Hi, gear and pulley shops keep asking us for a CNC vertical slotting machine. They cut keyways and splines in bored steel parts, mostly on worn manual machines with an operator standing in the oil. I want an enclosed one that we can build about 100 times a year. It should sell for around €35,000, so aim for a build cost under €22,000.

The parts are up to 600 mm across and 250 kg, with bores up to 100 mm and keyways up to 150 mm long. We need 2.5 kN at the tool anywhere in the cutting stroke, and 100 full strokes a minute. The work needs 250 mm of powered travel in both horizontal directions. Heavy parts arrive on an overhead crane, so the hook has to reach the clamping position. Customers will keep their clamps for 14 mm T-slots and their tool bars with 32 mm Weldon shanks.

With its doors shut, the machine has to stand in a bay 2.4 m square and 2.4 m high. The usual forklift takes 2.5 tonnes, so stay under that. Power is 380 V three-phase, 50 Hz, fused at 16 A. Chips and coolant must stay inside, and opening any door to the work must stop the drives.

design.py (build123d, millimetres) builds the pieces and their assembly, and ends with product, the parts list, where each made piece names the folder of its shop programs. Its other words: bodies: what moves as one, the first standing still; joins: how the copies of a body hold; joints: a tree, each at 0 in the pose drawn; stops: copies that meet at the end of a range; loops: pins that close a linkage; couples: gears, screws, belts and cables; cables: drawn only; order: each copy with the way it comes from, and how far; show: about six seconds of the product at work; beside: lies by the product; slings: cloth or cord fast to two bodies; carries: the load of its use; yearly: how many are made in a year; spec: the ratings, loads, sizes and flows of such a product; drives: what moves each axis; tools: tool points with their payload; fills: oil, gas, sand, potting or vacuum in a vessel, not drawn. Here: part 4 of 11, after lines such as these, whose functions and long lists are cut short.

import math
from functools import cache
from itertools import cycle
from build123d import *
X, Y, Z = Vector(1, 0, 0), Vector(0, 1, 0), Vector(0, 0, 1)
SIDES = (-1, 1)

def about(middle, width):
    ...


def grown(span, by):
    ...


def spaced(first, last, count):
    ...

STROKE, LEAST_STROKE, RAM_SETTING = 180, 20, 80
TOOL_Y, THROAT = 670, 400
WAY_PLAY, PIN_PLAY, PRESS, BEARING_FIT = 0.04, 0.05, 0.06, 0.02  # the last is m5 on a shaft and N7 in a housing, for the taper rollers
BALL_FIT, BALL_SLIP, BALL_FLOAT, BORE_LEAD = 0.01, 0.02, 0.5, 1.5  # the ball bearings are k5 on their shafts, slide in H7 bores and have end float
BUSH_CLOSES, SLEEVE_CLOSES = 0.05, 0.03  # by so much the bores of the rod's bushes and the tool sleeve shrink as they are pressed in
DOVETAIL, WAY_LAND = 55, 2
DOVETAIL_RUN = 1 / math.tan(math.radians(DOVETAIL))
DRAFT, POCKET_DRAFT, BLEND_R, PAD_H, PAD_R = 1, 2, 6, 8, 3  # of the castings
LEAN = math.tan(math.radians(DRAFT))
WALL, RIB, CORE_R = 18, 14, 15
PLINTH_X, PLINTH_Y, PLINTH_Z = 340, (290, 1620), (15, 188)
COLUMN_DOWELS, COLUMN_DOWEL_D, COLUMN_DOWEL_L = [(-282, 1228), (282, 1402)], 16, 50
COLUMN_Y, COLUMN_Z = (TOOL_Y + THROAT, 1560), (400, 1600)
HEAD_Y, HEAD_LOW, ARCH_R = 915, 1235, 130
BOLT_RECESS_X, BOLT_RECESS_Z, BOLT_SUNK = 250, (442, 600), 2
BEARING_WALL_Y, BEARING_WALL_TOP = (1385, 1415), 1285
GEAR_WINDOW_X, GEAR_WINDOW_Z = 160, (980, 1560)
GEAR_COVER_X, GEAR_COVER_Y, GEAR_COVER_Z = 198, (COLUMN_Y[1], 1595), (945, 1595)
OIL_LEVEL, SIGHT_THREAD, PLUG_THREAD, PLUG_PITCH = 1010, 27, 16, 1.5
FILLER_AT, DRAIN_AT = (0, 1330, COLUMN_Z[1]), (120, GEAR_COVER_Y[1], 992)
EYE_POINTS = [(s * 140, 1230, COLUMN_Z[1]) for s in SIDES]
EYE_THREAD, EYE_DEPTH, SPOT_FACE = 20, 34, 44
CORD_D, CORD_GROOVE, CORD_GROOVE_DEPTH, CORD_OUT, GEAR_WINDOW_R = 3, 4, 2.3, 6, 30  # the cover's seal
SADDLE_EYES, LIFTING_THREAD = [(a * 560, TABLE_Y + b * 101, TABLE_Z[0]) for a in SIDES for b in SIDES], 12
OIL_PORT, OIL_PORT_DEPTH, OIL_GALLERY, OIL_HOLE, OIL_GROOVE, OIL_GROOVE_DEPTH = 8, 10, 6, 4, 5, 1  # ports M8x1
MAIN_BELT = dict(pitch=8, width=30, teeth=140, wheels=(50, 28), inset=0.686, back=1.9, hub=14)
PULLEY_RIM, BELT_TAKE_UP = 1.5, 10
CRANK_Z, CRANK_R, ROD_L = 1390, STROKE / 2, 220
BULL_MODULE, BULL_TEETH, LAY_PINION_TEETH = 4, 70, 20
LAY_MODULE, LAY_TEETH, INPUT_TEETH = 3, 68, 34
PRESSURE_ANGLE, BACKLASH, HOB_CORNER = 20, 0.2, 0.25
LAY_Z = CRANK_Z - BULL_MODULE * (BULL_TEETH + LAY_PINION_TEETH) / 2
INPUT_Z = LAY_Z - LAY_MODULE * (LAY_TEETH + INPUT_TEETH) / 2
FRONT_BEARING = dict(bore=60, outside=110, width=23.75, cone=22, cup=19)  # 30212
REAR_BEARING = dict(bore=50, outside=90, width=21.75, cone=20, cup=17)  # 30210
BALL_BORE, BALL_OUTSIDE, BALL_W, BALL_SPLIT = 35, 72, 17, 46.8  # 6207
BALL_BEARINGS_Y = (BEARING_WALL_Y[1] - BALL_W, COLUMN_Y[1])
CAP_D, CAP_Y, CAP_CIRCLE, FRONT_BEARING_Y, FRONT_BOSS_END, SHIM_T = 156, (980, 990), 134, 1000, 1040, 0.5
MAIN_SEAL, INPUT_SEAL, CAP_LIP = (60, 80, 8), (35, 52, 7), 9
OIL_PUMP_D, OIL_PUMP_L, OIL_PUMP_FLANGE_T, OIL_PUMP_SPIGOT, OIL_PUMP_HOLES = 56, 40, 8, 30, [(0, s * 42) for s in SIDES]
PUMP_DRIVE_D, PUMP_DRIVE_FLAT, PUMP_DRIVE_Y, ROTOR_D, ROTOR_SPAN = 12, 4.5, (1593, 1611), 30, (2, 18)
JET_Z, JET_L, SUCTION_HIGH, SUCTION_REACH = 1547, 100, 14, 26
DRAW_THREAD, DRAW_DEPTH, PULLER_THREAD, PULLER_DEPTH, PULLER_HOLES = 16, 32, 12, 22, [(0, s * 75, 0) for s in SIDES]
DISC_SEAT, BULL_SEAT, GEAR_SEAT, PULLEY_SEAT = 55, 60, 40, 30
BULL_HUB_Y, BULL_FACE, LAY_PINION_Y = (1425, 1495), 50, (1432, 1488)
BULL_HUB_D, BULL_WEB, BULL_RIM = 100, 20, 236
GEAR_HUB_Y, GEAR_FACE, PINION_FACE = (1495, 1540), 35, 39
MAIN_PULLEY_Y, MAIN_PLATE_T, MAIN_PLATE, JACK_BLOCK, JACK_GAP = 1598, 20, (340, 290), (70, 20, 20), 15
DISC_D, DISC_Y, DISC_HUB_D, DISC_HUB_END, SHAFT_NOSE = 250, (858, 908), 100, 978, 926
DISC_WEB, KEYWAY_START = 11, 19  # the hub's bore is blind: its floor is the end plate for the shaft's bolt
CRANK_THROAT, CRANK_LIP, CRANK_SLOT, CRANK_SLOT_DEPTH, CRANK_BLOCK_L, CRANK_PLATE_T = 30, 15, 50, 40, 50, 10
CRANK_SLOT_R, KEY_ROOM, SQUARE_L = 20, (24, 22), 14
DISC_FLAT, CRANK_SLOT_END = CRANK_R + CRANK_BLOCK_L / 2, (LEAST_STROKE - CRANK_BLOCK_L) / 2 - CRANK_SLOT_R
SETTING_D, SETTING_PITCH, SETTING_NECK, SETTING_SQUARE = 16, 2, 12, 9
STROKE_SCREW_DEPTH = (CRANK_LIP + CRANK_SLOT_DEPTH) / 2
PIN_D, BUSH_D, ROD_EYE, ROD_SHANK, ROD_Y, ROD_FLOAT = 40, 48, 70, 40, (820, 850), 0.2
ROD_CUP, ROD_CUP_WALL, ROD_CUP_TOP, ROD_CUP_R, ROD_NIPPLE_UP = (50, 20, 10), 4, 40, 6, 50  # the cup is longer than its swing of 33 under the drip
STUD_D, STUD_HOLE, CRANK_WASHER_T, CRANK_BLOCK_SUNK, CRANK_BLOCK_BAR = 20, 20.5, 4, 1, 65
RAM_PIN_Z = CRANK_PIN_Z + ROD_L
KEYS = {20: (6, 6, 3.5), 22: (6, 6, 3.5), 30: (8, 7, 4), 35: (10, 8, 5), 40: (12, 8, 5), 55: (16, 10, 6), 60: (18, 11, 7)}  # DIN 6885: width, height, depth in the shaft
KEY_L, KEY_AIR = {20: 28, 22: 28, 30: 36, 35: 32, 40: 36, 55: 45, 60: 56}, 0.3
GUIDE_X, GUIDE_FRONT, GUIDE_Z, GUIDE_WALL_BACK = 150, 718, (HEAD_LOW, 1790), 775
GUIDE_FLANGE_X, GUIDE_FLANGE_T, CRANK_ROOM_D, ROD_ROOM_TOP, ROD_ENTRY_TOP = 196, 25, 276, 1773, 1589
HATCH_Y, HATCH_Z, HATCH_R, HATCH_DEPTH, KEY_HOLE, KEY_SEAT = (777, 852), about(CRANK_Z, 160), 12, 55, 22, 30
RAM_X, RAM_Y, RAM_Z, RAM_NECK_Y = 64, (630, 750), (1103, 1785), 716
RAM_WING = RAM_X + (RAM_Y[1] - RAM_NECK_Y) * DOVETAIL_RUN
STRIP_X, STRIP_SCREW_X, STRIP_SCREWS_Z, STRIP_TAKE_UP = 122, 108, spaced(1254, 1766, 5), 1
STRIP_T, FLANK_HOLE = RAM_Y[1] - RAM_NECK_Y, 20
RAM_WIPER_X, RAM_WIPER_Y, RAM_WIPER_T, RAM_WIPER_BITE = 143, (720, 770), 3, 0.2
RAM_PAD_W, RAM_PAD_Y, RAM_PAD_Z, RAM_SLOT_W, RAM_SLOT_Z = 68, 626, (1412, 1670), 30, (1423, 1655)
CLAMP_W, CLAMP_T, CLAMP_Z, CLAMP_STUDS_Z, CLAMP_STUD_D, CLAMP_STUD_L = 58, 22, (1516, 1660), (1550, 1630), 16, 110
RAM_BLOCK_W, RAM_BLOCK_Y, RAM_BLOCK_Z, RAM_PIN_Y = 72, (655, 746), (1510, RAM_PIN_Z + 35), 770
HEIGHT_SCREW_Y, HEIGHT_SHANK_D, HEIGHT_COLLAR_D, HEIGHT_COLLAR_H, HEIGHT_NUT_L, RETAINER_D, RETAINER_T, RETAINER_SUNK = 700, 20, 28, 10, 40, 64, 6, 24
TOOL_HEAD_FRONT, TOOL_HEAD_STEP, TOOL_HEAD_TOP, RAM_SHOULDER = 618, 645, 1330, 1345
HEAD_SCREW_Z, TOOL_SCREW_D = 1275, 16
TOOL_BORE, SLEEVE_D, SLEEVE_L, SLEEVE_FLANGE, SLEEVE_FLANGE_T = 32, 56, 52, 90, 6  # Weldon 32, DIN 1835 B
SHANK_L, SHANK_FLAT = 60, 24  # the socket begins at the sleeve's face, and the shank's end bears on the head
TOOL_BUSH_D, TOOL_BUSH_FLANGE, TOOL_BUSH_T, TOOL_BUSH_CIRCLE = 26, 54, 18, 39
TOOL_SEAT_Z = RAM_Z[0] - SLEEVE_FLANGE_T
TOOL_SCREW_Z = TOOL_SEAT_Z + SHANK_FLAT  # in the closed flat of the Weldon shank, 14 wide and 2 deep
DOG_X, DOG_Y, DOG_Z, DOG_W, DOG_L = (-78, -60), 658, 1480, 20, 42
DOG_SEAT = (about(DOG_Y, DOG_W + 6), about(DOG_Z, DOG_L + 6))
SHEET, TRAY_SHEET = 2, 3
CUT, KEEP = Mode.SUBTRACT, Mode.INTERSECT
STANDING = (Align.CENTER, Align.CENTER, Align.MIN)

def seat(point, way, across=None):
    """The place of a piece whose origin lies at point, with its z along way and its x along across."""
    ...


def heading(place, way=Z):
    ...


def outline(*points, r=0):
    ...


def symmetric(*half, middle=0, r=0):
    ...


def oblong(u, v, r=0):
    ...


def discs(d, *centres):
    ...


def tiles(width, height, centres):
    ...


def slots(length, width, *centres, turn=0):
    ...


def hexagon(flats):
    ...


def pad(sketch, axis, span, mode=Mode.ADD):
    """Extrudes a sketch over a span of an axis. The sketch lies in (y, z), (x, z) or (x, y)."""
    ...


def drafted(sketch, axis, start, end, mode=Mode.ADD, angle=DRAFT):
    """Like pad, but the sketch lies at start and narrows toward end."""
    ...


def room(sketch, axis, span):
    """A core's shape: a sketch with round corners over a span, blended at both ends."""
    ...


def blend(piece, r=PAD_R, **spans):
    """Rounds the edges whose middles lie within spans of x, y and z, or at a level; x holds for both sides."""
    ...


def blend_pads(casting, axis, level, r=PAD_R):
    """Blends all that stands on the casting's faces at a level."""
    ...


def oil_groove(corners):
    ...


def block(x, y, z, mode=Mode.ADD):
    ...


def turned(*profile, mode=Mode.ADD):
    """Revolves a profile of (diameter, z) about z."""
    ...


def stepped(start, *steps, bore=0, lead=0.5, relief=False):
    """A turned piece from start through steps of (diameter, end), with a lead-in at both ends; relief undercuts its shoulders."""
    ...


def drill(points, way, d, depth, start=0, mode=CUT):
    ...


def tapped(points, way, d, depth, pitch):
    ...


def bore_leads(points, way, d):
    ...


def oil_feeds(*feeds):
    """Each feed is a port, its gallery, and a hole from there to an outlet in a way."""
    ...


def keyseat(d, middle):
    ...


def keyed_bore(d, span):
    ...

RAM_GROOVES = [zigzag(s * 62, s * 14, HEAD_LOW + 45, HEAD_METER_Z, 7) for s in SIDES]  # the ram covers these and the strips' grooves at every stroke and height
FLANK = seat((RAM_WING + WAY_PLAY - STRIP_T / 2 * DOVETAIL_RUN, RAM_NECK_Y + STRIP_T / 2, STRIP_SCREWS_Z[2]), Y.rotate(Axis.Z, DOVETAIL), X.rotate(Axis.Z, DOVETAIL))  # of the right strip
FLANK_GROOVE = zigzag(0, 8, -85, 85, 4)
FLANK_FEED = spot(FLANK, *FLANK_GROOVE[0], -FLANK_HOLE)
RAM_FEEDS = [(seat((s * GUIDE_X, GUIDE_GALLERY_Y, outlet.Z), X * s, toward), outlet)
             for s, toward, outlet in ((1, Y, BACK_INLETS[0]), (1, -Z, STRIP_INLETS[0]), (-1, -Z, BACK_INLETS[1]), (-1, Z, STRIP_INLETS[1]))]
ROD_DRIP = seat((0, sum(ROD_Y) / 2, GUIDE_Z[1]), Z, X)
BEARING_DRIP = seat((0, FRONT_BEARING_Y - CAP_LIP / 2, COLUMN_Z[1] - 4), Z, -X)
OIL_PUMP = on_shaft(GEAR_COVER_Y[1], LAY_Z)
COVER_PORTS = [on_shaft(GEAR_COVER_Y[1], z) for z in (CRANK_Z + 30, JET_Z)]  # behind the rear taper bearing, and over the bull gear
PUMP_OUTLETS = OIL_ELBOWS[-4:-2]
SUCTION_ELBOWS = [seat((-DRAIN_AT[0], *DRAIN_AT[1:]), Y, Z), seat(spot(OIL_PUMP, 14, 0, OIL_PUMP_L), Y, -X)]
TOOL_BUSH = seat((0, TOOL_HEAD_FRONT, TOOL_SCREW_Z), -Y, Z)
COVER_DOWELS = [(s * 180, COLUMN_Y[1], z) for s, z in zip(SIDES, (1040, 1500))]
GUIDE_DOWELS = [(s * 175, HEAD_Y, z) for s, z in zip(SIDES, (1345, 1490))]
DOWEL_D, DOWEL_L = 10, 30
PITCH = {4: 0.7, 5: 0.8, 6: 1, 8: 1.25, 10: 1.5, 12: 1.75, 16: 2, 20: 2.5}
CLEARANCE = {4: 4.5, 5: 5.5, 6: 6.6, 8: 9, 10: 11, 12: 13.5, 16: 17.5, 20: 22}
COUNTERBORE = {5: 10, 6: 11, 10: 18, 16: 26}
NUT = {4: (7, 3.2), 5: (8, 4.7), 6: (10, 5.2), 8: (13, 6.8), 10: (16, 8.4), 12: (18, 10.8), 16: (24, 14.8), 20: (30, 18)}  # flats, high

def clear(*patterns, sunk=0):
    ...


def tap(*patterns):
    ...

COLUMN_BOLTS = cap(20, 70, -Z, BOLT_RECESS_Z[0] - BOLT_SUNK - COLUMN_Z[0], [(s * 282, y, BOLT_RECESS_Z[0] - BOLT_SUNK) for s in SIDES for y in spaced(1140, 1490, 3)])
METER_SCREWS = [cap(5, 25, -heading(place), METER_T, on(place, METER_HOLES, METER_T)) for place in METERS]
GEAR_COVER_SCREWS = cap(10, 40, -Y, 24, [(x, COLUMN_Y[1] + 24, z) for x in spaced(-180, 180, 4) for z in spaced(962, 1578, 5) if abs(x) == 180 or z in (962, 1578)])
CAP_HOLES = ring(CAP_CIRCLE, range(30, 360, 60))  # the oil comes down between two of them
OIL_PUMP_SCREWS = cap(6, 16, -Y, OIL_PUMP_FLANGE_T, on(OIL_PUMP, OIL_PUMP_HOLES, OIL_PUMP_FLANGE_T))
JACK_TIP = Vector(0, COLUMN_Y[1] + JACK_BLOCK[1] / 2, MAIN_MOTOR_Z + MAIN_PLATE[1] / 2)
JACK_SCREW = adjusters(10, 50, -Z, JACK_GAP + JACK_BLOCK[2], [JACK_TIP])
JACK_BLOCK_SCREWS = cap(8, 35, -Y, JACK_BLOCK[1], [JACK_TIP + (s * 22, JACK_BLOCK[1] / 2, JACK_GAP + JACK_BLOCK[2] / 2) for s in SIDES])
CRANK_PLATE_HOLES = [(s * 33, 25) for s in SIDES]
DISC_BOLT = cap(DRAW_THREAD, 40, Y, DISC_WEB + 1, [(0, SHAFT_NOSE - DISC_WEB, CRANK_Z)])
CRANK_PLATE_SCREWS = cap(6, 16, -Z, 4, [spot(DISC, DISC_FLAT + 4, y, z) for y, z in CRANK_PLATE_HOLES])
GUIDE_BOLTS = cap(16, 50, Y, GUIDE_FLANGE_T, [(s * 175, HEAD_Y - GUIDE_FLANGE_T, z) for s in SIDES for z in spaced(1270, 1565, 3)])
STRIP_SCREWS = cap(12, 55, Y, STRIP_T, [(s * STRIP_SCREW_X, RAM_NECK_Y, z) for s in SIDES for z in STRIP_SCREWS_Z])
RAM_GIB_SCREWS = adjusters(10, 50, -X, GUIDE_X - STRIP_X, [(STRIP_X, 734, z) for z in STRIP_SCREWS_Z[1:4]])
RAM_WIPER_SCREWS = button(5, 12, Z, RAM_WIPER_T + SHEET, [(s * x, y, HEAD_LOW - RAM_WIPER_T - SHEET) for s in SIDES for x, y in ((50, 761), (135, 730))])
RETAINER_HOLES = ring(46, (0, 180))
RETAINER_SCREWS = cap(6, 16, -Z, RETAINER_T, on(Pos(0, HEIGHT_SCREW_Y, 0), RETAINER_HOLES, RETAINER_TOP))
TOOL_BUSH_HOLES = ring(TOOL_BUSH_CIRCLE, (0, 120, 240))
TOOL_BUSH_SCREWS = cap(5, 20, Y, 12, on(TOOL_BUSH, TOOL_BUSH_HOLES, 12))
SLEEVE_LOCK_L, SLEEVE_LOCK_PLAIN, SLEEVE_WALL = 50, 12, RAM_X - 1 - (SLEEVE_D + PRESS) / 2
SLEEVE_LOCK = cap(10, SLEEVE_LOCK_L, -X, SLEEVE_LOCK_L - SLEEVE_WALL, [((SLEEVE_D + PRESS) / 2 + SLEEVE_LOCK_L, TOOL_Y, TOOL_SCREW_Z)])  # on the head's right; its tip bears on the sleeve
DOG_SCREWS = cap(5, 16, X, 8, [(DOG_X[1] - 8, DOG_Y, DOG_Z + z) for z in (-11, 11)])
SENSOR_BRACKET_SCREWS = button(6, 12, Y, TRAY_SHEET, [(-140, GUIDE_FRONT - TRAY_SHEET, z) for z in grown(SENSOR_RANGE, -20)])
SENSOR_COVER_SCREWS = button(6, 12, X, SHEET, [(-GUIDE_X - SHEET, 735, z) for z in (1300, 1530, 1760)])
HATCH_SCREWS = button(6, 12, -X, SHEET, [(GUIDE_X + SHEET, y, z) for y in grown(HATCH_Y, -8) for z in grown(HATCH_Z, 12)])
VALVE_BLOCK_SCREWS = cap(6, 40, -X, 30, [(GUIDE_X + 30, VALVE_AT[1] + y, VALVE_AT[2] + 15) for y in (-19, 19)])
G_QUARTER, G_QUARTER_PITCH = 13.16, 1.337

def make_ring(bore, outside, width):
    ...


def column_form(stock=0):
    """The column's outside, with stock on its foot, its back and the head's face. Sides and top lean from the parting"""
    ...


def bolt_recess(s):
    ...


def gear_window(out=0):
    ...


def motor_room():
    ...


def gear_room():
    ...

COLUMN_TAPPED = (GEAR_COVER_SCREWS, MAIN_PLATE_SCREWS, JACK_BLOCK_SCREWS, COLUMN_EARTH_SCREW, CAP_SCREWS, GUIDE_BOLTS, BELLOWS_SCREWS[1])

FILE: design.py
BALL_SEATS, CAP_ROOM_D = ((0, LAY_Z), (0, INPUT_Z)), CAP_D + 4
BALL_HOUSING, DRIP_SEAT, DRIP_DEPTH = BALL_OUTSIDE + BALL_SLIP, 20, 156
BALL_SHOULDER, REAR_SHOULDER, SEAL_SHOULDER = BALL_OUTSIDE - 8, REAR_BEARING["outside"] - 10, INPUT_SEAL[0] + 7
BOLT_SEAT_X, BOLT_SEAT_Y, BOLT_SEAT_Z, BOLT_SEAT_R = BOLT_RECESS_X + 12, grown(COLUMN_Y, -44), (BOLT_RECESS_Z[0] - BOLT_SUNK, BOLT_RECESS_Z[0] + 40), 10

def make_column():
    with BuildPart() as column:
        add(column_form())
        split(bisect_by=Plane.XY.offset(COLUMN_Z[0]))
        drill([(0, COLUMN_Y[0], OIL_LEVEL)], Y, SIGHT_THREAD, WALL)
        add([motor_room(), gear_room(), *map(bolt_recess, SIDES)], mode=CUT)
        pad(discs(CAP_ROOM_D, (0, CRANK_Z)), "y", (HEAD_Y, CAP_Y[1] + SHIM_T), CUT)
        pad(discs(FRONT_BEARING["outside"] - BEARING_FIT, (0, CRANK_Z)), "y", (HEAD_Y, FRONT_BOSS_END), CUT)
        pad(discs(BALL_HOUSING, *BALL_SEATS), "y", (BALL_BEARINGS_Y[0], BEARING_WALL_Y[1]), CUT)
        bore_leads([(x, BEARING_WALL_Y[1], z) for x, z in BALL_SEATS], -Y, BALL_HOUSING)
        pad(discs(BALL_SHOULDER, *BALL_SEATS), "y", BEARING_WALL_Y, CUT)
        drill([FILLER_AT, *EYE_POINTS], Z, SPOT_FACE, PAD_H)
        drill([FILLER_AT], -Z, PLUG_THREAD, WALL)
        drill([BEARING_DRIP.position], Z, DRIP_SEAT, PAD_H)
        drill([BEARING_DRIP.position], -Z, OIL_PORT, WALL)
        drill([BEARING_DRIP.position], -Z, OIL_PORT - 1, DRIP_DEPTH)  # on through the boss: the oil passes the front bearing and runs to the sump
        tapped(EYE_POINTS, -Z, EYE_THREAD, EYE_DEPTH, PITCH[EYE_THREAD])
        drill(COVER_DOWELS, -Y, DOWEL_D, DOWEL_L / 2)
        drill(GUIDE_DOWELS, Y, DOWEL_D, DOWEL_L / 2)
        pad(discs(COLUMN_DOWEL_D, *COLUMN_DOWELS), "z", (COLUMN_Z[0], BOLT_RECESS_Z[0]), CUT)
        for s in SIDES:
            pad(oblong(BOLT_SEAT_Y, BOLT_SEAT_Z, BOLT_SEAT_R), "x", (s * BOLT_SEAT_X, s * PLINTH_X), CUT)
        clear(COLUMN_BOLTS)
        tap(*COLUMN_TAPPED)
    return column.part


def make_jack_block():  # its screw takes up the main belt
    with BuildPart() as jack:
        with Locations(JACK_TIP + Z * JACK_GAP):
            Box(*JACK_BLOCK, align=STANDING)
        clear(JACK_BLOCK_SCREWS)
        tap(JACK_SCREW)
    return jack.part


def make_cover_seal():
    path = gear_window(CORD_OUT).face().outer_wire()
    with BuildPart() as seal:
        with BuildSketch(Plane(path @ 0, z_dir=path % 0)):
            Circle(CORD_D / 2)
        sweep(path=path)
    return seal.part


COVER_CORNER, COVER_POCKETS_X, COVER_POCKET_Z = 15, [(s * 65, s * (GEAR_WINDOW_X - 10)) for s in SIDES], grown(GEAR_WINDOW_Z, -40)
COVER_JACKS = [(-x, GEAR_COVER_Y[1], z) for x, _, z in COVER_DOWELS]  # here two of its screws push the cover off its dowels
COVER_EYE, LIFTING_DEPTH, SHAFT_END_ROOM = (0, sum(GEAR_COVER_Y) / 2, GEAR_COVER_Z[1]), 22, 3


def cover_form(stock=0):
    inside, outside = GEAR_COVER_Y
    with BuildPart(mode=Mode.PRIVATE) as form:
        drafted(oblong(*[grown(span, stock * LEAN) for span in ((-GEAR_COVER_X, GEAR_COVER_X), GEAR_COVER_Z)], COVER_CORNER), "y", outside + stock, inside - stock)
        for x in COVER_POCKETS_X:
            drafted(oblong(x, COVER_POCKET_Z, 20), "y", inside - stock, outside - RIB, CUT, POCKET_DRAFT)
        fillet([e for e in form.edges() if math.isclose(e.center().Y, outside - RIB)], BLEND_R)
    return form.part


def make_gearbox_cover():
    inside, outside = GEAR_COVER_Y
    with BuildPart() as cover:
        add(cover_form())
        pad(gear_window(CORD_OUT + CORD_GROOVE / 2) - gear_window(CORD_OUT - CORD_GROOVE / 2), "y", (inside, inside + CORD_GROOVE_DEPTH), CUT)
        tapped([COVER_EYE], -Z, LIFTING_THREAD, LIFTING_DEPTH, PITCH[LIFTING_THREAD])
        drill([(0, inside, CRANK_Z)], Y, REAR_BEARING["outside"] - BEARING_FIT, REAR_BEARING["width"])
        drill([(0, inside, CRANK_Z)], Y, REAR_SHOULDER, REAR_BEARING["width"] + SHAFT_END_ROOM)
        bore_leads([(0, inside, CRANK_Z)], Y, REAR_BEARING["outside"] - BEARING_FIT)
        drill([(0, inside, LAY_Z), (0, inside, INPUT_Z)], Y, BALL_HOUSING, BALL_W + BALL_FLOAT)
        bore_leads([(0, inside, LAY_Z), (0, inside, INPUT_Z)], Y, BALL_HOUSING)
        drill([(0, inside, LAY_Z), (0, inside, INPUT_Z)], Y, BALL_SHOULDER, BALL_W + SHAFT_END_ROOM)
        drill([(0, outside, INPUT_Z)], -Y, *INPUT_SEAL[1:])
        drill([(0, outside, INPUT_Z)], -Y, SEAL_SHOULDER, outside - inside)
        drill([DRAIN_AT], -Y, PLUG_THREAD, outside - inside)
        drill([OIL_PUMP.position], -Y, OIL_PUMP_SPIGOT, outside - inside)
        drill([SUCTION_ELBOWS[0].position], -Y, G_QUARTER, outside - inside)
        drill([port.position for port in COVER_PORTS], -Y, OIL_PORT, outside - inside)
        tap(OIL_PUMP_SCREWS)
        drill(COVER_JACKS, -Y, GEAR_COVER_SCREWS.d, outside - inside)
        drill(COVER_DOWELS, Y, DOWEL_D, DOWEL_L / 2 + SHAFT_END_ROOM)
        clear(GEAR_COVER_SCREWS, sunk=11)
    return cover.part


def make_oil_pump():  # on the layshaft's end
    ports = [OIL_PUMP.inverse() * place for place in (*PUMP_OUTLETS, SUCTION_ELBOWS[1])]
    with BuildPart() as pump:
        pad(slots(100, OIL_PUMP_D - 8, turn=90), "z", (0, OIL_PUMP_FLANGE_T))
        stepped(-6, (OIL_PUMP_SPIGOT - PIN_PLAY, 0), (OIL_PUMP_D, OIL_PUMP_L), lead=1)
        pad(discs(PUMP_DRIVE_D + 1), "z", (-6, ROTOR_SPAN[0]), CUT)
        pad(discs(ROTOR_D + 0.2), "z", grown(ROTOR_SPAN, 0.1), CUT)
        pad(discs(CLEARANCE[6], *OIL_PUMP_HOLES), "z", (0, OIL_PUMP_FLANGE_T), CUT)
        for port, d in zip(ports, (OIL_PORT, OIL_PORT, G_QUARTER)):
            drill([port.position], -Z, d, OIL_PORT_DEPTH)
            drill([port.position], -Z, OIL_GALLERY, OIL_PUMP_L - sum(ROTOR_SPAN) / 2)
    return pump.part


def make_oil_pump_rotor():
    with BuildPart() as rotor:
        pad(discs(ROTOR_D) - discs(PUMP_DRIVE_D), "z", ROTOR_SPAN)
        block((PUMP_DRIVE_FLAT, PUMP_DRIVE_D), about(0, PUMP_DRIVE_D), ROTOR_SPAN)
    return rotor.part


def make_suction_elbow():
    with BuildPart() as elbow:
        block(about(0, 15), about(0, 15), (0, SUCTION_HIGH + 8))
        stepped(-9, (G_QUARTER, 1))
        pad(hexagon(14).moved(Pos(0, SUCTION_HIGH)), "x", (0, SUCTION_REACH))
        pad(discs(6), "z", (-9, SUCTION_HIGH), CUT)
        pad(discs(8, (0, SUCTION_HIGH)), "x", (-3, SUCTION_REACH), CUT)
    return elbow.part


def make_oil_jet():  # pours onto the bull gear's teeth
    with BuildPart() as jet:
        stepped(-7, (OIL_PORT, 0), (OIL_GALLERY, JET_L))
        pad(hexagon(10), "z", (0, 5))
        pad(discs(OIL_HOLE), "z", (-7, JET_L), CUT)
    return jet.part


CAP_OIL_HOLE = (-FRONT_BEARING["outside"] / 2, 0, BEARING_DRIP.position.Y - CAP_Y[0])


def make_bearing_cap():  # set in flange sealant with its oil hole up
    thick, long = CAP_Y[1] - CAP_Y[0], FRONT_BEARING_Y - CAP_Y[0]
    spigot, (shaft, seal, seal_w) = FRONT_BEARING["outside"] - PIN_PLAY, MAIN_SEAL
    with BuildPart() as cap_ring:
        turned((seal, 0), (CAP_D, 0), (CAP_D, thick), (spigot, thick), (spigot, long - 1), (spigot - 2, long), (spigot - 12, long), (spigot - 12, long - CAP_LIP), (shaft + 6, long - CAP_LIP), (shaft + 6, seal_w), (seal, seal_w))
        pad(discs(CLEARANCE[8], *CAP_HOLES), "z", (0, thick), CUT)
        drill([CAP_OIL_HOLE], X, OIL_GROOVE, CAP_LIP)
    return cap_ring.part


def make_bearing_shim():  # sets the play of the taper roller pair
    with BuildPart() as shim:
        pad(discs(CAP_D) - discs(FRONT_BEARING["outside"] + 1) - discs(CLEARANCE[8], *CAP_HOLES), "z", (0, SHIM_T))
    return shim.part


def involute_teeth(module, teeth, phase=0):
    """A spur gear's outline as the hob rolls it, with a tooth phase pitches from x."""
    angle, pitch, corner = math.radians(PRESSURE_ANGLE), module * teeth / 2, HOB_CORNER * module
    base, sunk, half_gap = pitch * math.cos(angle), 1.25 * module - corner, (math.pi * module + BACKLASH) / 4

    def on_flank(r):
        roll = math.acos(base / r)
        return r, half_gap / pitch - math.tan(angle) + angle + math.tan(roll) - roll

    def on_root(normal):
        x, y = sunk / math.tan(normal) + corner * math.cos(normal), pitch - sunk - corner * math.sin(normal)
        return math.hypot(x, y), math.atan2(x, y) + (half_gap - sunk * math.tan(angle) - corner / math.cos(angle) - sunk / math.tan(normal)) / pitch

    def point(gap, s, r, turn):
        return X.rotate(Axis.Z, 360 * (gap + phase + 0.5) / teeth + s * math.degrees(turn)) * r

    root = [on_root(normal) for normal in spaced(math.pi / 2, angle, 5)]
    flank, edges = [on_flank(r) for r in spaced(root[-1][0], pitch + module, 5)], []
    for k in range(teeth):
        edges += [Edge.make_spline([point(k, s, *p) for p in curve]) for s in SIDES for curve in (root, flank)]
        edges.append(Edge.make_three_point_arc(*[point(k, s, *root[0]) for s in (-1, 0, 1)]))
        edges.append(Edge.make_three_point_arc(*[point(k + (1 - s) / 2, s, *flank[-1]) for s in (1, 0, -1)]))
    return Face(Wire(edges))


DISC_KEY_Y = (SHAFT_NOSE + DISC_HUB_END) / 2
INPUT_END = MAIN_PULLEY_Y + MAIN_BELT["hub"] + MAIN_BELT["width"] + 4 * PULLEY_RIM
PULLEY_KEY_Y = (MAIN_PULLEY_Y + INPUT_END) / 2


def make_main_shaft():
    with BuildPart() as shaft:
        stepped(SHAFT_NOSE + 1, (DISC_SEAT + PRESS, DISC_HUB_END), (FRONT_BEARING["bore"] + BEARING_FIT, FRONT_BEARING_Y + FRONT_BEARING["width"]), (BULL_SEAT + 10, BULL_HUB_Y[0]),
                (BULL_SEAT + PRESS, BULL_HUB_Y[1] - 1), (REAR_BEARING["bore"] + BEARING_FIT, COLUMN_Y[1] + REAR_BEARING["width"]), lead=1, relief=True)
        keyseat(DISC_SEAT, DISC_KEY_Y)
        keyseat(BULL_SEAT, sum(BULL_HUB_Y) / 2)
        tapped([(0, 0, SHAFT_NOSE + 1)], Z, DRAW_THREAD, DRAW_DEPTH, PITCH[DRAW_THREAD])  # for the bolt that draws the disc to its shoulder and keeps it there
    return shaft.part


def make_bull_gear():
    middle = sum(BULL_HUB_Y) / 2
    with BuildPart() as gear:
        pad(involute_teeth(BULL_MODULE, BULL_TEETH), "z", about(middle, BULL_FACE))
        for s in SIDES:
            pad(discs(BULL_RIM), "z", (middle + s * BULL_WEB / 2, middle + s * BULL_FACE / 2), CUT)
        pad(discs(BULL_HUB_D), "z", BULL_HUB_Y)
        keyed_bore(BULL_SEAT, BULL_HUB_Y)
    return gear.part


SHAFT_BODY, BALL_SEAT = 45, BALL_BORE + BALL_FIT


def make_layshaft():
    with BuildPart() as shaft:
        stepped(BALL_BEARINGS_Y[0], (BALL_SEAT, BEARING_WALL_Y[1]), (SHAFT_BODY, GEAR_HUB_Y[0]), (GEAR_SEAT + PRESS, GEAR_HUB_Y[1] - 1), (BALL_SEAT, COLUMN_Y[1] + BALL_W),
                (PUMP_DRIVE_D - PIN_PLAY, PUMP_DRIVE_Y[1]), lead=1, relief=True)
        block((PUMP_DRIVE_FLAT, PUMP_DRIVE_D), about(0, PUMP_DRIVE_D), PUMP_DRIVE_Y, CUT)
        pad(involute_teeth(BULL_MODULE, LAY_PINION_TEETH, 0.5), "z", LAY_PINION_Y)
        keyseat(GEAR_SEAT, sum(GEAR_HUB_Y) / 2)
    return shaft.part


def make_spur_gear(teeth, phase, face):
    with BuildPart() as gear:
        pad(involute_teeth(LAY_MODULE, teeth, phase), "z", about(sum(GEAR_HUB_Y) / 2, face))
        pad(discs(GEAR_SEAT + 30), "z", GEAR_HUB_Y)
        keyed_bore(GEAR_SEAT, GEAR_HUB_Y)
    return gear.part


def make_lay_gear():
    return make_spur_gear(LAY_TEETH, 0, GEAR_FACE)


def make_input_pinion():
    return make_spur_gear(INPUT_TEETH, 0.5, PINION_FACE)


def make_input_shaft():
    with BuildPart() as shaft:
        stepped(BALL_BEARINGS_Y[0], (BALL_SEAT, BEARING_WALL_Y[1]), (SHAFT_BODY, GEAR_HUB_Y[0]), (GEAR_SEAT + PRESS, GEAR_HUB_Y[1] - 1), (BALL_SEAT, MAIN_PULLEY_Y), (PULLEY_SEAT, INPUT_END),
                lead=1, relief=True)
        keyseat(GEAR_SEAT, sum(GEAR_HUB_Y) / 2)
        keyseat(PULLEY_SEAT, PULLEY_KEY_Y)
    return shaft.part


def make_main_spacer():
    return make_ring(REAR_BEARING["bore"] + 0.1, BULL_SEAT + 6, COLUMN_Y[1] - BULL_HUB_Y[1])


def make_gear_spacer():
    return make_ring(BALL_BORE + 0.1, GEAR_SEAT + 6, COLUMN_Y[1] - GEAR_HUB_Y[1])


STROKE_SCREW_END, STROKE_THREAD, CRANK_PLATE_THREAD = 3 - DISC_D / 2, (CRANK_SLOT_END + 0.3, DISC_FLAT - PIN_PLAY), 15
DISC_BORE = (SHAFT_NOSE - DISC_Y[0], DISC_HUB_END - DISC_Y[0])
DISC_BOLT_SUNK = DISC_BORE[0] - DISC_WEB - CRANK_SLOT_DEPTH  # the head lies under the T-slot's floor
DISC_KEYWAY = ((KEYWAY_START, DISC_SEAT / 2 + KEYS[DISC_SEAT][1] - KEYS[DISC_SEAT][2] + KEY_AIR), about(0, KEYS[DISC_SEAT][0]))  # it runs out through the bore's floor


def crank_throat(end):
    return oblong((CRANK_SLOT_END + (CRANK_SLOT - CRANK_THROAT) / 2, end), about(0, CRANK_THROAT), CRANK_SLOT_R / 2)


def make_crank_disc():
    thick, out = DISC_Y[1] - DISC_Y[0], DISC_D / 2
    with BuildPart() as disc:
        stepped(0, (DISC_D, thick), (DISC_HUB_D, DISC_HUB_END - DISC_Y[0]), lead=1)
        block((DISC_FLAT, out), about(0, DISC_D), (0, thick), CUT)
        pad(crank_throat(DISC_D), "z", (0, CRANK_LIP), CUT)
        pad(oblong((CRANK_SLOT_END, DISC_D), about(0, CRANK_SLOT), CRANK_SLOT_R), "z", (CRANK_LIP, CRANK_SLOT_DEPTH), CUT)
        drill([(-out, 0, STROKE_SCREW_DEPTH)], X, SETTING_NECK, out)
        drill([(-out, 0, STROKE_SCREW_DEPTH)], X, *KEY_ROOM)  # room for the socket key
        pad(discs(DISC_SEAT), "z", DISC_BORE, CUT)
        block(*DISC_KEYWAY, (CRANK_SLOT_DEPTH, DISC_BORE[1]), CUT)
        with Locations(seat((0, 0, CRANK_SLOT_DEPTH), -Z)):
            CounterBoreHole(CLEARANCE[DISC_BOLT.d] / 2, COUNTERBORE[DISC_BOLT.d] / 2, DISC_BOLT_SUNK, DISC_BOLT_SUNK + DISC_WEB)
        tapped([(DISC_FLAT, y, z) for y, z in CRANK_PLATE_HOLES], -X, 6, CRANK_PLATE_THREAD, PITCH[6])
        tapped(PULLER_HOLES, Z, PULLER_THREAD, PULLER_DEPTH, PITCH[PULLER_THREAD])
    return disc.part


def make_crank_plate():
    with BuildPart() as plate:
        block((DISC_FLAT, DISC_FLAT + CRANK_PLATE_T), about(0, 84), (0, DISC_Y[1] - DISC_Y[0]))
        drill([(DISC_FLAT, 0, STROKE_SCREW_DEPTH)], X, SETTING_NECK, CRANK_PLATE_T)
        with Locations(*[seat((DISC_FLAT + CRANK_PLATE_T, y, z), X) for y, z in CRANK_PLATE_HOLES]):
            CounterBoreHole(CLEARANCE[6] / 2, COUNTERBORE[6] / 2, CRANK_PLATE_T - CRANK_PLATE_SCREWS.grip)
    return plate.part


CRANK_STUD_END, CRANK_STUD_THREAD = ROD_Y[0] - CRANK_WASHER_T - NUT[STUD_D][1] - 1 - DISC_Y[0], 25


def make_crank_block():
    along = about(CRANK_R, CRANK_BLOCK_L)
    with BuildPart() as slide:
        block(along, about(0, CRANK_SLOT - 1), (CRANK_LIP, CRANK_SLOT_DEPTH - 0.2))
        block(along, about(0, CRANK_THROAT - PIN_PLAY), (CRANK_BLOCK_SUNK, CRANK_LIP))
        pad(discs(CRANK_BLOCK_BAR, (CRANK_R, 0)), "z", (0, CRANK_SLOT_DEPTH), KEEP)
        pad(discs(STUD_D, (CRANK_R, 0)), "z", (CRANK_STUD_END, CRANK_BLOCK_SUNK))
        drill([(along[0], 0, STROKE_SCREW_DEPTH)], X, SETTING_D, CRANK_BLOCK_L)
    return slide.part


def make_stroke_screw():
    neck = SETTING_NECK - PIN_PLAY
    with BuildPart() as screw:
        stepped(STROKE_SCREW_END, (neck, STROKE_THREAD[0]), (SETTING_D, STROKE_THREAD[1]), (neck, DISC_FLAT + CRANK_PLATE_T - 1), relief=True)
        pad(discs(SETTING_D) - tiles(SETTING_SQUARE, SETTING_SQUARE, [(0, 0)]), "z", (STROKE_SCREW_END, STROKE_SCREW_END + SQUARE_L), CUT)
    return screw.part


def make_crank_pin():
    with BuildPart() as pin:
        stepped(0, (PIN_D - PIN_PLAY, ROD_Y[1] - ROD_Y[0]), (PIN_D + 20, DISC_Y[0] - ROD_Y[0]), bore=STUD_D + 0.1, relief=True)
    return pin.part


def make_crank_washer():
    return make_ring(STUD_HOLE, BUSH_D + 4, CRANK_WASHER_T)


ROD_T = ROD_Y[1] - ROD_Y[0] - 2 * ROD_FLOAT
ROD_CUP_SPAN = (-ROD_L - ROD_CUP_TOP, ROD_CUP[2] - ROD_L - ROD_CUP_TOP)
ROD_OIL_MOUTH, ROD_OIL_WAY = (ROD_CUP_SPAN[1], 0, ROD_T / 2), ROD_L + ROD_EYE / 4  # the oil passes round the upper bush, and stands in the shank over the lower
ROD_NIPPLE, NIPPLE_DEPTH = seat((-ROD_NIPPLE_UP, -ROD_SHANK / 2, ROD_T / 2), -Y), 8  # it faces the hatch at the bottom of the stroke: an oil gun floods the crank pin's bush


def rod_cup(out=0):
    return oblong(about(0, ROD_CUP[0] + 2 * out), about(ROD_T / 2, ROD_CUP[1] + 2 * out), ROD_CUP_R + out)


def make_connecting_rod():
    eyes = [(0, 0), (-ROD_L, 0)]
    with BuildPart() as rod:
        with BuildSketch() as shape:
            with Locations(*eyes):
                Circle(ROD_EYE / 2)
            Rectangle(ROD_L, ROD_SHANK, align=(Align.MAX, Align.CENTER))
            fillet([v for v in shape.vertices() if math.isclose(abs(v.Y), ROD_SHANK / 2)], 25)
            add(oblong((ROD_CUP_SPAN[0], -ROD_L), about(0, ROD_CUP[0] + 2 * ROD_CUP_WALL)))
            fillet([v for v in shape.vertices() if ROD_CUP_SPAN[1] < v.X < -ROD_L], 10)
        extrude(amount=ROD_T)
        pad(discs(BUSH_D, *eyes), "z", (0, ROD_T), CUT)
        pad(rod_cup(), "x", ROD_CUP_SPAN, CUT)
        drill([ROD_OIL_MOUTH], X, OIL_GALLERY, ROD_OIL_WAY)
        tapped([ROD_NIPPLE.position], Y, OIL_PORT, NIPPLE_DEPTH, 1)
        drill([ROD_NIPPLE.position], Y, OIL_HOLE, ROD_SHANK / 2)
    return rod.part


def make_rod_wick():  # soaks up each shot of oil, and holds it against the rod's throw
    with BuildPart() as wick:
        pad(rod_cup(0.3), "x", ROD_CUP_SPAN)
    return wick.part


GREASE_NIPPLE_D = 8  # thread, major diameter
GREASE_NIPPLE_DEEP = 5.5  # length of the thread
GREASE_NIPPLE_AF = 9  # hexagon, across flats
GREASE_NIPPLE_BODY = 3  # height of the hexagon
GREASE_NIPPLE_ANGLE = 0  # the head's lean from the thread's axis
GREASE_NIPPLE_Z = 3  # height at which the head's axis leaves the thread's
GREASE_NIPPLE_OUT = 0  # along the head's axis to its foot
GREASE_NIPPLE_HEAD = 6.5  # diameter of the head's bead, which the coupler grips


def make_oil_nipple():  # DIN 71412 A
    lean = math.radians(GREASE_NIPPLE_ANGLE)
    along = (math.sin(lean), 0, math.cos(lean))
    with BuildPart() as nipple:
        Cylinder(GREASE_NIPPLE_D / 2, GREASE_NIPPLE_DEEP, align=(Align.CENTER, Align.CENTER, Align.MAX))
        chamfer(nipple.edges().group_by(Axis.Z)[0], 0.6)
        with BuildSketch():
            RegularPolygon(GREASE_NIPPLE_AF / 2, 6, major_radius=False, rotation=30)  # a flat faces +x
        extrude(amount=GREASE_NIPPLE_BODY)
        with BuildSketch(Plane(origin=(0, 0, GREASE_NIPPLE_Z), x_dir=(along[2], 0, -along[0]), z_dir=(0, -1, 0))):  # half the head
            f = GREASE_NIPPLE_OUT
            Polygon((0, 0), (3, 0), (3, f), (2.45, f + 1.4), (2.45, f + 2.8), (GREASE_NIPPLE_HEAD / 2, f + 3.8), (GREASE_NIPPLE_HEAD / 2, f + 4.9), (1.6, f + 7.5), (0, f + 7.5), align=None)
        revolve(axis=Axis((0, 0, GREASE_NIPPLE_Z), along))
        with Locations(Plane(origin=(0, 0, GREASE_NIPPLE_Z), x_dir=(along[2], 0, -along[0]), z_dir=along).offset(GREASE_NIPPLE_OUT + 7.5)):
            Cylinder(1, 1, mode=Mode.SUBTRACT)
            with Locations((0, 0, -0.9)):
                Sphere(0.9)  # the ball that closes it
        with Locations((0, 0, -GREASE_NIPPLE_DEEP)):
            Cylinder(1.25, GREASE_NIPPLE_DEEP + GREASE_NIPPLE_Z, align=(Align.CENTER, Align.CENTER, Align.MIN), mode=Mode.SUBTRACT)
    return nipple.part


def make_rod_bush():
    with BuildPart() as bush:
        stepped(0, (BUSH_D + PRESS, ROD_T), bore=PIN_D + BUSH_CLOSES)
        groove = about(ROD_T / 2, OIL_GROOVE)
        pad(discs(PIN_D + 2 * OIL_GROOVE_DEPTH), "z", groove, CUT)
        pad(discs(ROD_EYE) - discs(BUSH_D - 2 * OIL_GROOVE_DEPTH), "z", groove, CUT)
        pad(discs(OIL_HOLE, (0, ROD_T / 2)), "x", about(0, ROD_EYE), CUT)
    return bush.part


# ---------------------------------------------------------------- head and ram
RAM_BOSS_D = 64
ROD_ROOM_Y = (GUIDE_WALL_BACK, ROD_Y[1] + 6)  # a ring spanner passes between the wall and the crank's stud
GUIDE_EYES, RAM_EYE = [(s * 126, 820, COLUMN_Z[1]) for s in SIDES], (0, RAM_Y[0] + 19, RAM_Z[1])
KEY_HOLE_AT, BOSS_SLOT = (-GUIDE_X, DISC_Y[0] + STROKE_SCREW_DEPTH, CRANK_Z), RAM_BOSS_D + 10
CRANK_DRAIN, CRANK_DRAIN_AT = 8, (0, sum(DISC_Y) / 2, HEAD_LOW)  # lets the rod's spent oil out of the crank chamber


def guide_form(stock=0):
    body_z = (HEAD_LOW, COLUMN_Z[1])
    with BuildPart(mode=Mode.PRIVATE) as form:
        block((-GUIDE_X, GUIDE_X), (GUIDE_FRONT, GUIDE_WALL_BACK), GUIDE_Z)
        block((-GUIDE_X, GUIDE_X), (GUIDE_WALL_BACK, HEAD_Y), body_z)
        block((-GUIDE_FLANGE_X, GUIDE_FLANGE_X), (HEAD_Y - GUIDE_FLANGE_T, HEAD_Y), body_z)
        pad(symmetric((102, body_z[1]), (52 - stock / 4, GUIDE_Z[1] + stock)), "y", (GUIDE_WALL_BACK, ROD_ROOM_Y[1] + 10))
        blend(form, x=(0, GUIDE_X - 1), y=(GUIDE_WALL_BACK, ROD_ROOM_Y[1] + 10), z=(body_z[1], GUIDE_Z[1] - 1))
    return form.part


def crank_opening():
    """The way in for the disc and the rod."""
    return discs(CRANK_ROOM_D, (0, CRANK_Z)) + slots(ROD_L, ROD_EYE + 8, (0, ROD_ENTRY_TOP - ROD_L / 2), turn=90)


@cache
def crank_room():
    with BuildPart(mode=Mode.PRIVATE) as rooms:
        add(room(discs(CRANK_ROOM_D, (0, CRANK_Z)), "y", (GUIDE_WALL_BACK, HEAD_Y)))
        add(room(symmetric((132, CRANK_Z + 20), (40, ROD_ROOM_TOP), r=CORE_R), "y", ROD_ROOM_Y))
        pad(crank_opening(), "y", (ROD_ROOM_Y[1], HEAD_Y + WALL))
    return rooms.part


GUIDE_TAPPED = (STRIP_SCREWS, SENSOR_BRACKET_SCREWS, SENSOR_COVER_SCREWS, RAM_GIB_SCREWS, HATCH_SCREWS, VALVE_BLOCK_SCREWS, RAM_WIPER_SCREWS, *METER_SCREWS[2:])


def make_guide_housing():
    with BuildPart() as housing:
        add(guide_form())
        add(crank_room(), mode=CUT)
        block((-STRIP_X, STRIP_X + STRIP_TAKE_UP), (GUIDE_FRONT, RAM_Y[1]), GUIDE_Z, CUT)
        pad(slots(STROKE + BOSS_SLOT, BOSS_SLOT, (0, RAM_PIN_Z - STROKE / 2), turn=90), "y", (RAM_Y[1], GUIDE_WALL_BACK + BLEND_R), CUT)
        pad(oblong(HATCH_Y, HATCH_Z, HATCH_R), "x", (GUIDE_X - HATCH_DEPTH, GUIDE_X), CUT)
        drill([KEY_HOLE_AT], X, KEY_HOLE, WALL)  # with the crank pin's nut at the hatch, the stroke screw's square faces this hole
        drill([KEY_HOLE_AT], -X, KEY_SEAT, GUIDE_FLANGE_X - GUIDE_X)
        drill(GUIDE_DOWELS, -Y, DOWEL_D, GUIDE_FLANGE_T)
        for groove in RAM_GROOVES:
            pad(oil_groove(groove), "y", (RAM_Y[1], RAM_Y[1] + OIL_GROOVE_DEPTH), CUT)
        oil_feeds(*RAM_FEEDS)
        drill([ROD_DRIP.position], -Z, OIL_PORT, WALL)
        drill([CRANK_DRAIN_AT], Z, CRANK_DRAIN, WALL)
        tapped(GUIDE_EYES, -Z, LIFTING_THREAD, LIFTING_DEPTH, PITCH[LIFTING_THREAD])
        clear(GUIDE_BOLTS)
        tap(*GUIDE_TAPPED)
    return housing.part


def make_hole_plug():
    with BuildPart() as plug:
        stepped(-9, (KEY_HOLE, 0), (KEY_HOLE + 5, 2))
        for z in (-6, -3):
            turned((0, z - 1), (KEY_HOLE, z - 1), (KEY_HOLE + 0.3, z), (0, z))  # barb
        pad(discs(KEY_HOLE - 3), "z", (-9, 0), CUT)
    return plug.part


def make_guide_strip():
    land = 1.5
    with BuildPart() as strip:
        pad(outline((RAM_X + land * DOVETAIL_RUN + WAY_PLAY, RAM_NECK_Y), (STRIP_X, RAM_NECK_Y), (STRIP_X, RAM_Y[1]), (RAM_WING + WAY_PLAY, RAM_Y[1]),
                    (RAM_X + land * DOVETAIL_RUN + WAY_PLAY, RAM_NECK_Y + land)), "z", grown(STRIP_SCREWS_Z[::4], STRIP_SCREWS_Z[0] - HEAD_LOW))
        extrude(oil_groove(FLANK_GROOVE).moved(FLANK), amount=OIL_GROOVE_DEPTH, both=True, mode=CUT)
        drill([FLANK_FEED], heading(FLANK), OIL_HOLE, FLANK_HOLE, -OIL_HOLE)
        drill([FLANK_FEED], Y, OIL_HOLE, STRIP_T, -OIL_HOLE)
        clear(STRIP_SCREWS)
    return strip.part


def make_wiper_layer(under, t, gap):
    """A plate so far under the guide, that follows the ram's back and flanks at a gap."""
    aside, span = gap / math.sin(math.radians(DOVETAIL)), (HEAD_LOW - under - t, HEAD_LOW - under)
    with BuildPart() as layer:
        pad(oblong((-RAM_WIPER_X, RAM_WIPER_X), RAM_WIPER_Y, 4), "z", span)
        pad(symmetric((RAM_X + aside, RAM_NECK_Y), (RAM_EDGE + aside, RAM_Y[1] - WAY_LAND), (RAM_EDGE + aside, RAM_Y[1] + gap)), "z", span, CUT)
        clear(RAM_WIPER_SCREWS)
    return layer.part


def make_ram_wiper():
    return make_wiper_layer(0, RAM_WIPER_T, -RAM_WIPER_BITE)

def make_ram_wiper_plate():
    return make_wiper_layer(RAM_WIPER_T, SHEET, 1)


RAM_EDGE, RAM_POCKET_Z, RAM_POCKET_R, HEAD_CORNER = RAM_WING - WAY_LAND * DOVETAIL_RUN, (RAM_BLOCK_Z[0] - RAM_SETTING, RAM_BLOCK_Z[1]), 10, 5
RAM_SLOT_FLOOR, RAM_SIDE_END, RETAINER_ROOM_D = RAM_BLOCK_Y[0] + 10, RAM_NECK_Y - 5, RETAINER_D + 0.5


def ram_body(z):
    """What stands before the dovetail, as cast."""
    with BuildPart(mode=Mode.PRIVATE) as body:
        pad(symmetric((RAM_X - (RAM_SIDE_END - RAM_Y[0]) * LEAN, RAM_Y[0]), (RAM_X, RAM_SIDE_END), (RAM_X, RAM_NECK_Y)), "z", z)
        fillet(body.edges().filter_by(Axis.Z).group_by(Axis.Y)[0], HEAD_CORNER)
    return body.part


def make_ram():
    front, back = RAM_Y
    top = (0, HEIGHT_SCREW_Y, RAM_Z[1])
    with BuildPart() as ram:
        pad(symmetric((RAM_X, RAM_NECK_Y), (RAM_EDGE, back - WAY_LAND), (RAM_EDGE, back)), "z", RAM_Z)
        add(ram_body((RAM_SHOULDER, RAM_Z[1])))  # its shoulder takes the cut, and keeps the tool head from turning
        drafted(oblong(about(0, RAM_PAD_W), RAM_PAD_Z, BLEND_R), "y", front, RAM_PAD_Y, angle=POCKET_DRAFT)
        blend_pads(ram, "y", front)
        pad(oblong(about(0, RAM_BLOCK_W), RAM_POCKET_Z, RAM_POCKET_R), "y", (RAM_BLOCK_Y[0], back), CUT)
        pad(slots(RAM_SLOT_Z[1] - RAM_SLOT_Z[0], RAM_SLOT_W, (0, sum(RAM_SLOT_Z) / 2), turn=90), "y", (RAM_PAD_Y, RAM_SLOT_FLOOR), CUT)
        pad(oblong(*DOG_SEAT, BLEND_R), "x", (-RAM_X, DOG_X[1]), CUT)
        drill([top], -Z, RETAINER_ROOM_D, RETAINER_SUNK)
        drill([top], -Z, HEIGHT_COLLAR_D, RETAINER_SUNK + HEIGHT_COLLAR_H)
        drill([top], -Z, HEIGHT_SHANK_D + 1, RAM_Z[1] - RAM_BLOCK_Z[1])
        drill([(0, RAM_NECK_Y, HEAD_SCREW_Z)], Y, STUD_D, back - RAM_NECK_Y)
        bore_leads([(0, back, HEAD_SCREW_Z)], -Y, STUD_D)  # the wiper's lip runs over it
        tapped([RAM_EYE], -Z, LIFTING_THREAD, LIFTING_DEPTH, PITCH[LIFTING_THREAD])
        tap(RETAINER_SCREWS, DOG_SCREWS)
    return ram.part


CLAMP_STUD_IN, CLAMP_STUD_THREAD, CLAMP_STUDS = 24, 28, [(0, RAM_BLOCK_Y[0], z) for z in CLAMP_STUDS_Z]


def make_ram_block():
    top = (0, HEIGHT_SCREW_Y, RAM_BLOCK_Z[1])
    with BuildPart() as slide:
        pad(oblong(about(0, RAM_BLOCK_W - 2 * PIN_PLAY), RAM_BLOCK_Z, 12), "y", RAM_BLOCK_Y)
        pad(discs(RAM_BOSS_D, (0, RAM_PIN_Z)), "y", (RAM_BLOCK_Y[1], ROD_Y[0] - 2))
        pad(discs(PIN_D, (0, RAM_PIN_Z)), "y", (RAM_PIN_Y, ROD_Y[0]), CUT)
        tapped(CLAMP_STUDS, Y, CLAMP_STUD_D, CLAMP_STUD_THREAD, PITCH[CLAMP_STUD_D])
        drill([top], -Z, SETTING_D, HEIGHT_NUT_L)
        drill([top], -Z, CLEARANCE[SETTING_D], RAM_BLOCK_Z[1] - RAM_BLOCK_Z[0], HEIGHT_NUT_L)
    return slide.part


def make_ram_pin():
    with BuildPart() as pin:
        stepped(0, (PIN_D + PRESS, ROD_Y[0] - 2 - RAM_PIN_Y), (PIN_D - PIN_PLAY, ROD_Y[1] - RAM_PIN_Y), lead=1.5)
    return pin.part


def make_clamp_plate():
    span = (RAM_PAD_Y - CLAMP_T, RAM_PAD_Y)
    with BuildPart() as plate:
        pad(slots(CLAMP_Z[1] - CLAMP_Z[0], CLAMP_W, (0, sum(CLAMP_Z) / 2), turn=90), "y", span)
        pad(discs(CLEARANCE[CLAMP_STUD_D], *[(0, z) for z in CLAMP_STUDS_Z]), "y", span, CUT)
    return plate.part


HEIGHT_SHANK_L = RAM_Z[1] - RETAINER_SUNK - RAM_BLOCK_Z[1] - 8
HEIGHT_SCREW_L = HEIGHT_SHANK_L + RAM_SETTING + HEIGHT_NUT_L + 12
HEIGHT_THREAD = (-HEIGHT_SCREW_L, -HEIGHT_SHANK_L - 2 * SETTING_PITCH)
HEIGHT_END_PLAY = 0.2  # of the collar under its retainer


def make_height_screw():
    end = RETAINER_SUNK - 1
    with BuildPart() as screw:
        stepped(-HEIGHT_SCREW_L, (SETTING_D, -HEIGHT_SHANK_L), (HEIGHT_SHANK_D, -HEIGHT_COLLAR_H), (HEIGHT_COLLAR_D - PIN_PLAY, -HEIGHT_END_PLAY), (SETTING_NECK - PIN_PLAY, end), relief=True)
        pad(discs(SETTING_D) - tiles(SETTING_SQUARE, SETTING_SQUARE, [(0, 0)]), "z", (end - SQUARE_L, end), CUT)
    return screw.part


def make_screw_retainer():
    with BuildPart() as retainer:
        stepped(0, (RETAINER_D, RETAINER_T), bore=SETTING_NECK)
        pad(discs(CLEARANCE[6], *RETAINER_HOLES), "z", (0, RETAINER_T), CUT)
    return retainer.part


TOOL_BUSH_L, SOCKET_DEPTH = 5, SHANK_L - SLEEVE_FLANGE_T


def make_tool_head():
    across, foot = about(0, 2 * RAM_X - 2), (0, TOOL_Y, RAM_Z[0])
    with BuildPart() as head:
        block(across, (TOOL_HEAD_FRONT, RAM_NECK_Y), (RAM_Z[0], RAM_SHOULDER))
        fillet(head.edges().filter_by(Axis.Z).group_by(Axis.Y)[0], HEAD_CORNER)
        block(across, (TOOL_HEAD_FRONT, TOOL_HEAD_STEP), (TOOL_HEAD_TOP, RAM_SHOULDER), CUT)
        drill([foot], Z, SLEEVE_D, SOCKET_DEPTH)
        drill([TOOL_BUSH.position], Y, TOOL_BUSH_D, TOOL_BUSH_L + 1)
        drill([TOOL_BUSH.position], Y, TOOL_SCREW_D, TOOL_Y - TOOL_HEAD_FRONT)  # the tool screw's thread
        drill([(0, TOOL_HEAD_FRONT, HEAD_SCREW_Z)], Y, STUD_HOLE, RAM_NECK_Y - TOOL_HEAD_FRONT)
        drill(SLEEVE_LOCK.points, -X, SLEEVE_LOCK.d, SLEEVE_LOCK_L + SLEEVE_D / 2)
        drill(SLEEVE_LOCK.points, -X, CLEARANCE[SLEEVE_LOCK.d], SLEEVE_LOCK.grip + SLEEVE_LOCK_PLAIN)
        tap(TOOL_BUSH_SCREWS)
    return head.part


def make_tool_sleeve():
    with BuildPart() as sleeve:
        stepped(0, (SLEEVE_FLANGE, SLEEVE_FLANGE_T), (SLEEVE_D + PRESS, SLEEVE_FLANGE_T + SLEEVE_L), bore=TOOL_BORE + SLEEVE_CLOSES, lead=1, relief=True)
        drill([(0, 0, TOOL_SCREW_Z - TOOL_SEAT_Z)], -Y, CLEARANCE[TOOL_SCREW_D], SLEEVE_D)
    return sleeve.part


def make_tool_screw_bush():
    with BuildPart() as bush:
        stepped(-TOOL_BUSH_L, (TOOL_BUSH_D - PIN_PLAY, 0), (TOOL_BUSH_FLANGE, TOOL_BUSH_T), bore=CLEARANCE[TOOL_SCREW_D], relief=True)
        block((-TOOL_BUSH_FLANGE, RAM_Z[0] - TOOL_SCREW_Z), about(0, TOOL_BUSH_FLANGE), (0, TOOL_BUSH_T), CUT)  # a flat, flush with the head's foot
        with Locations(*[(x, y, TOOL_BUSH_T) for x, y in TOOL_BUSH_HOLES]):
            CounterBoreHole(CLEARANCE[5] / 2, COUNTERBORE[5] / 2, TOOL_BUSH_T - TOOL_BUSH_SCREWS.grip)
    return bush.part


TOOL_SCREW_L, HEAD_SCREW_L, HEAD_SCREW_THREAD, HEAD_SQUARE, HEAD_SQUARE_L = 60, 128, 40, 17, 20


def make_tool_screw():  # square head, DIN 479
    with BuildPart() as screw:
        stepped(-TOOL_SCREW_L, (12, 4 - TOOL_SCREW_L), (TOOL_SCREW_D, 0), lead=0)
        pad(oblong(about(0, 17), about(0, 17), 3), "z", (0, 14))
    return screw.part
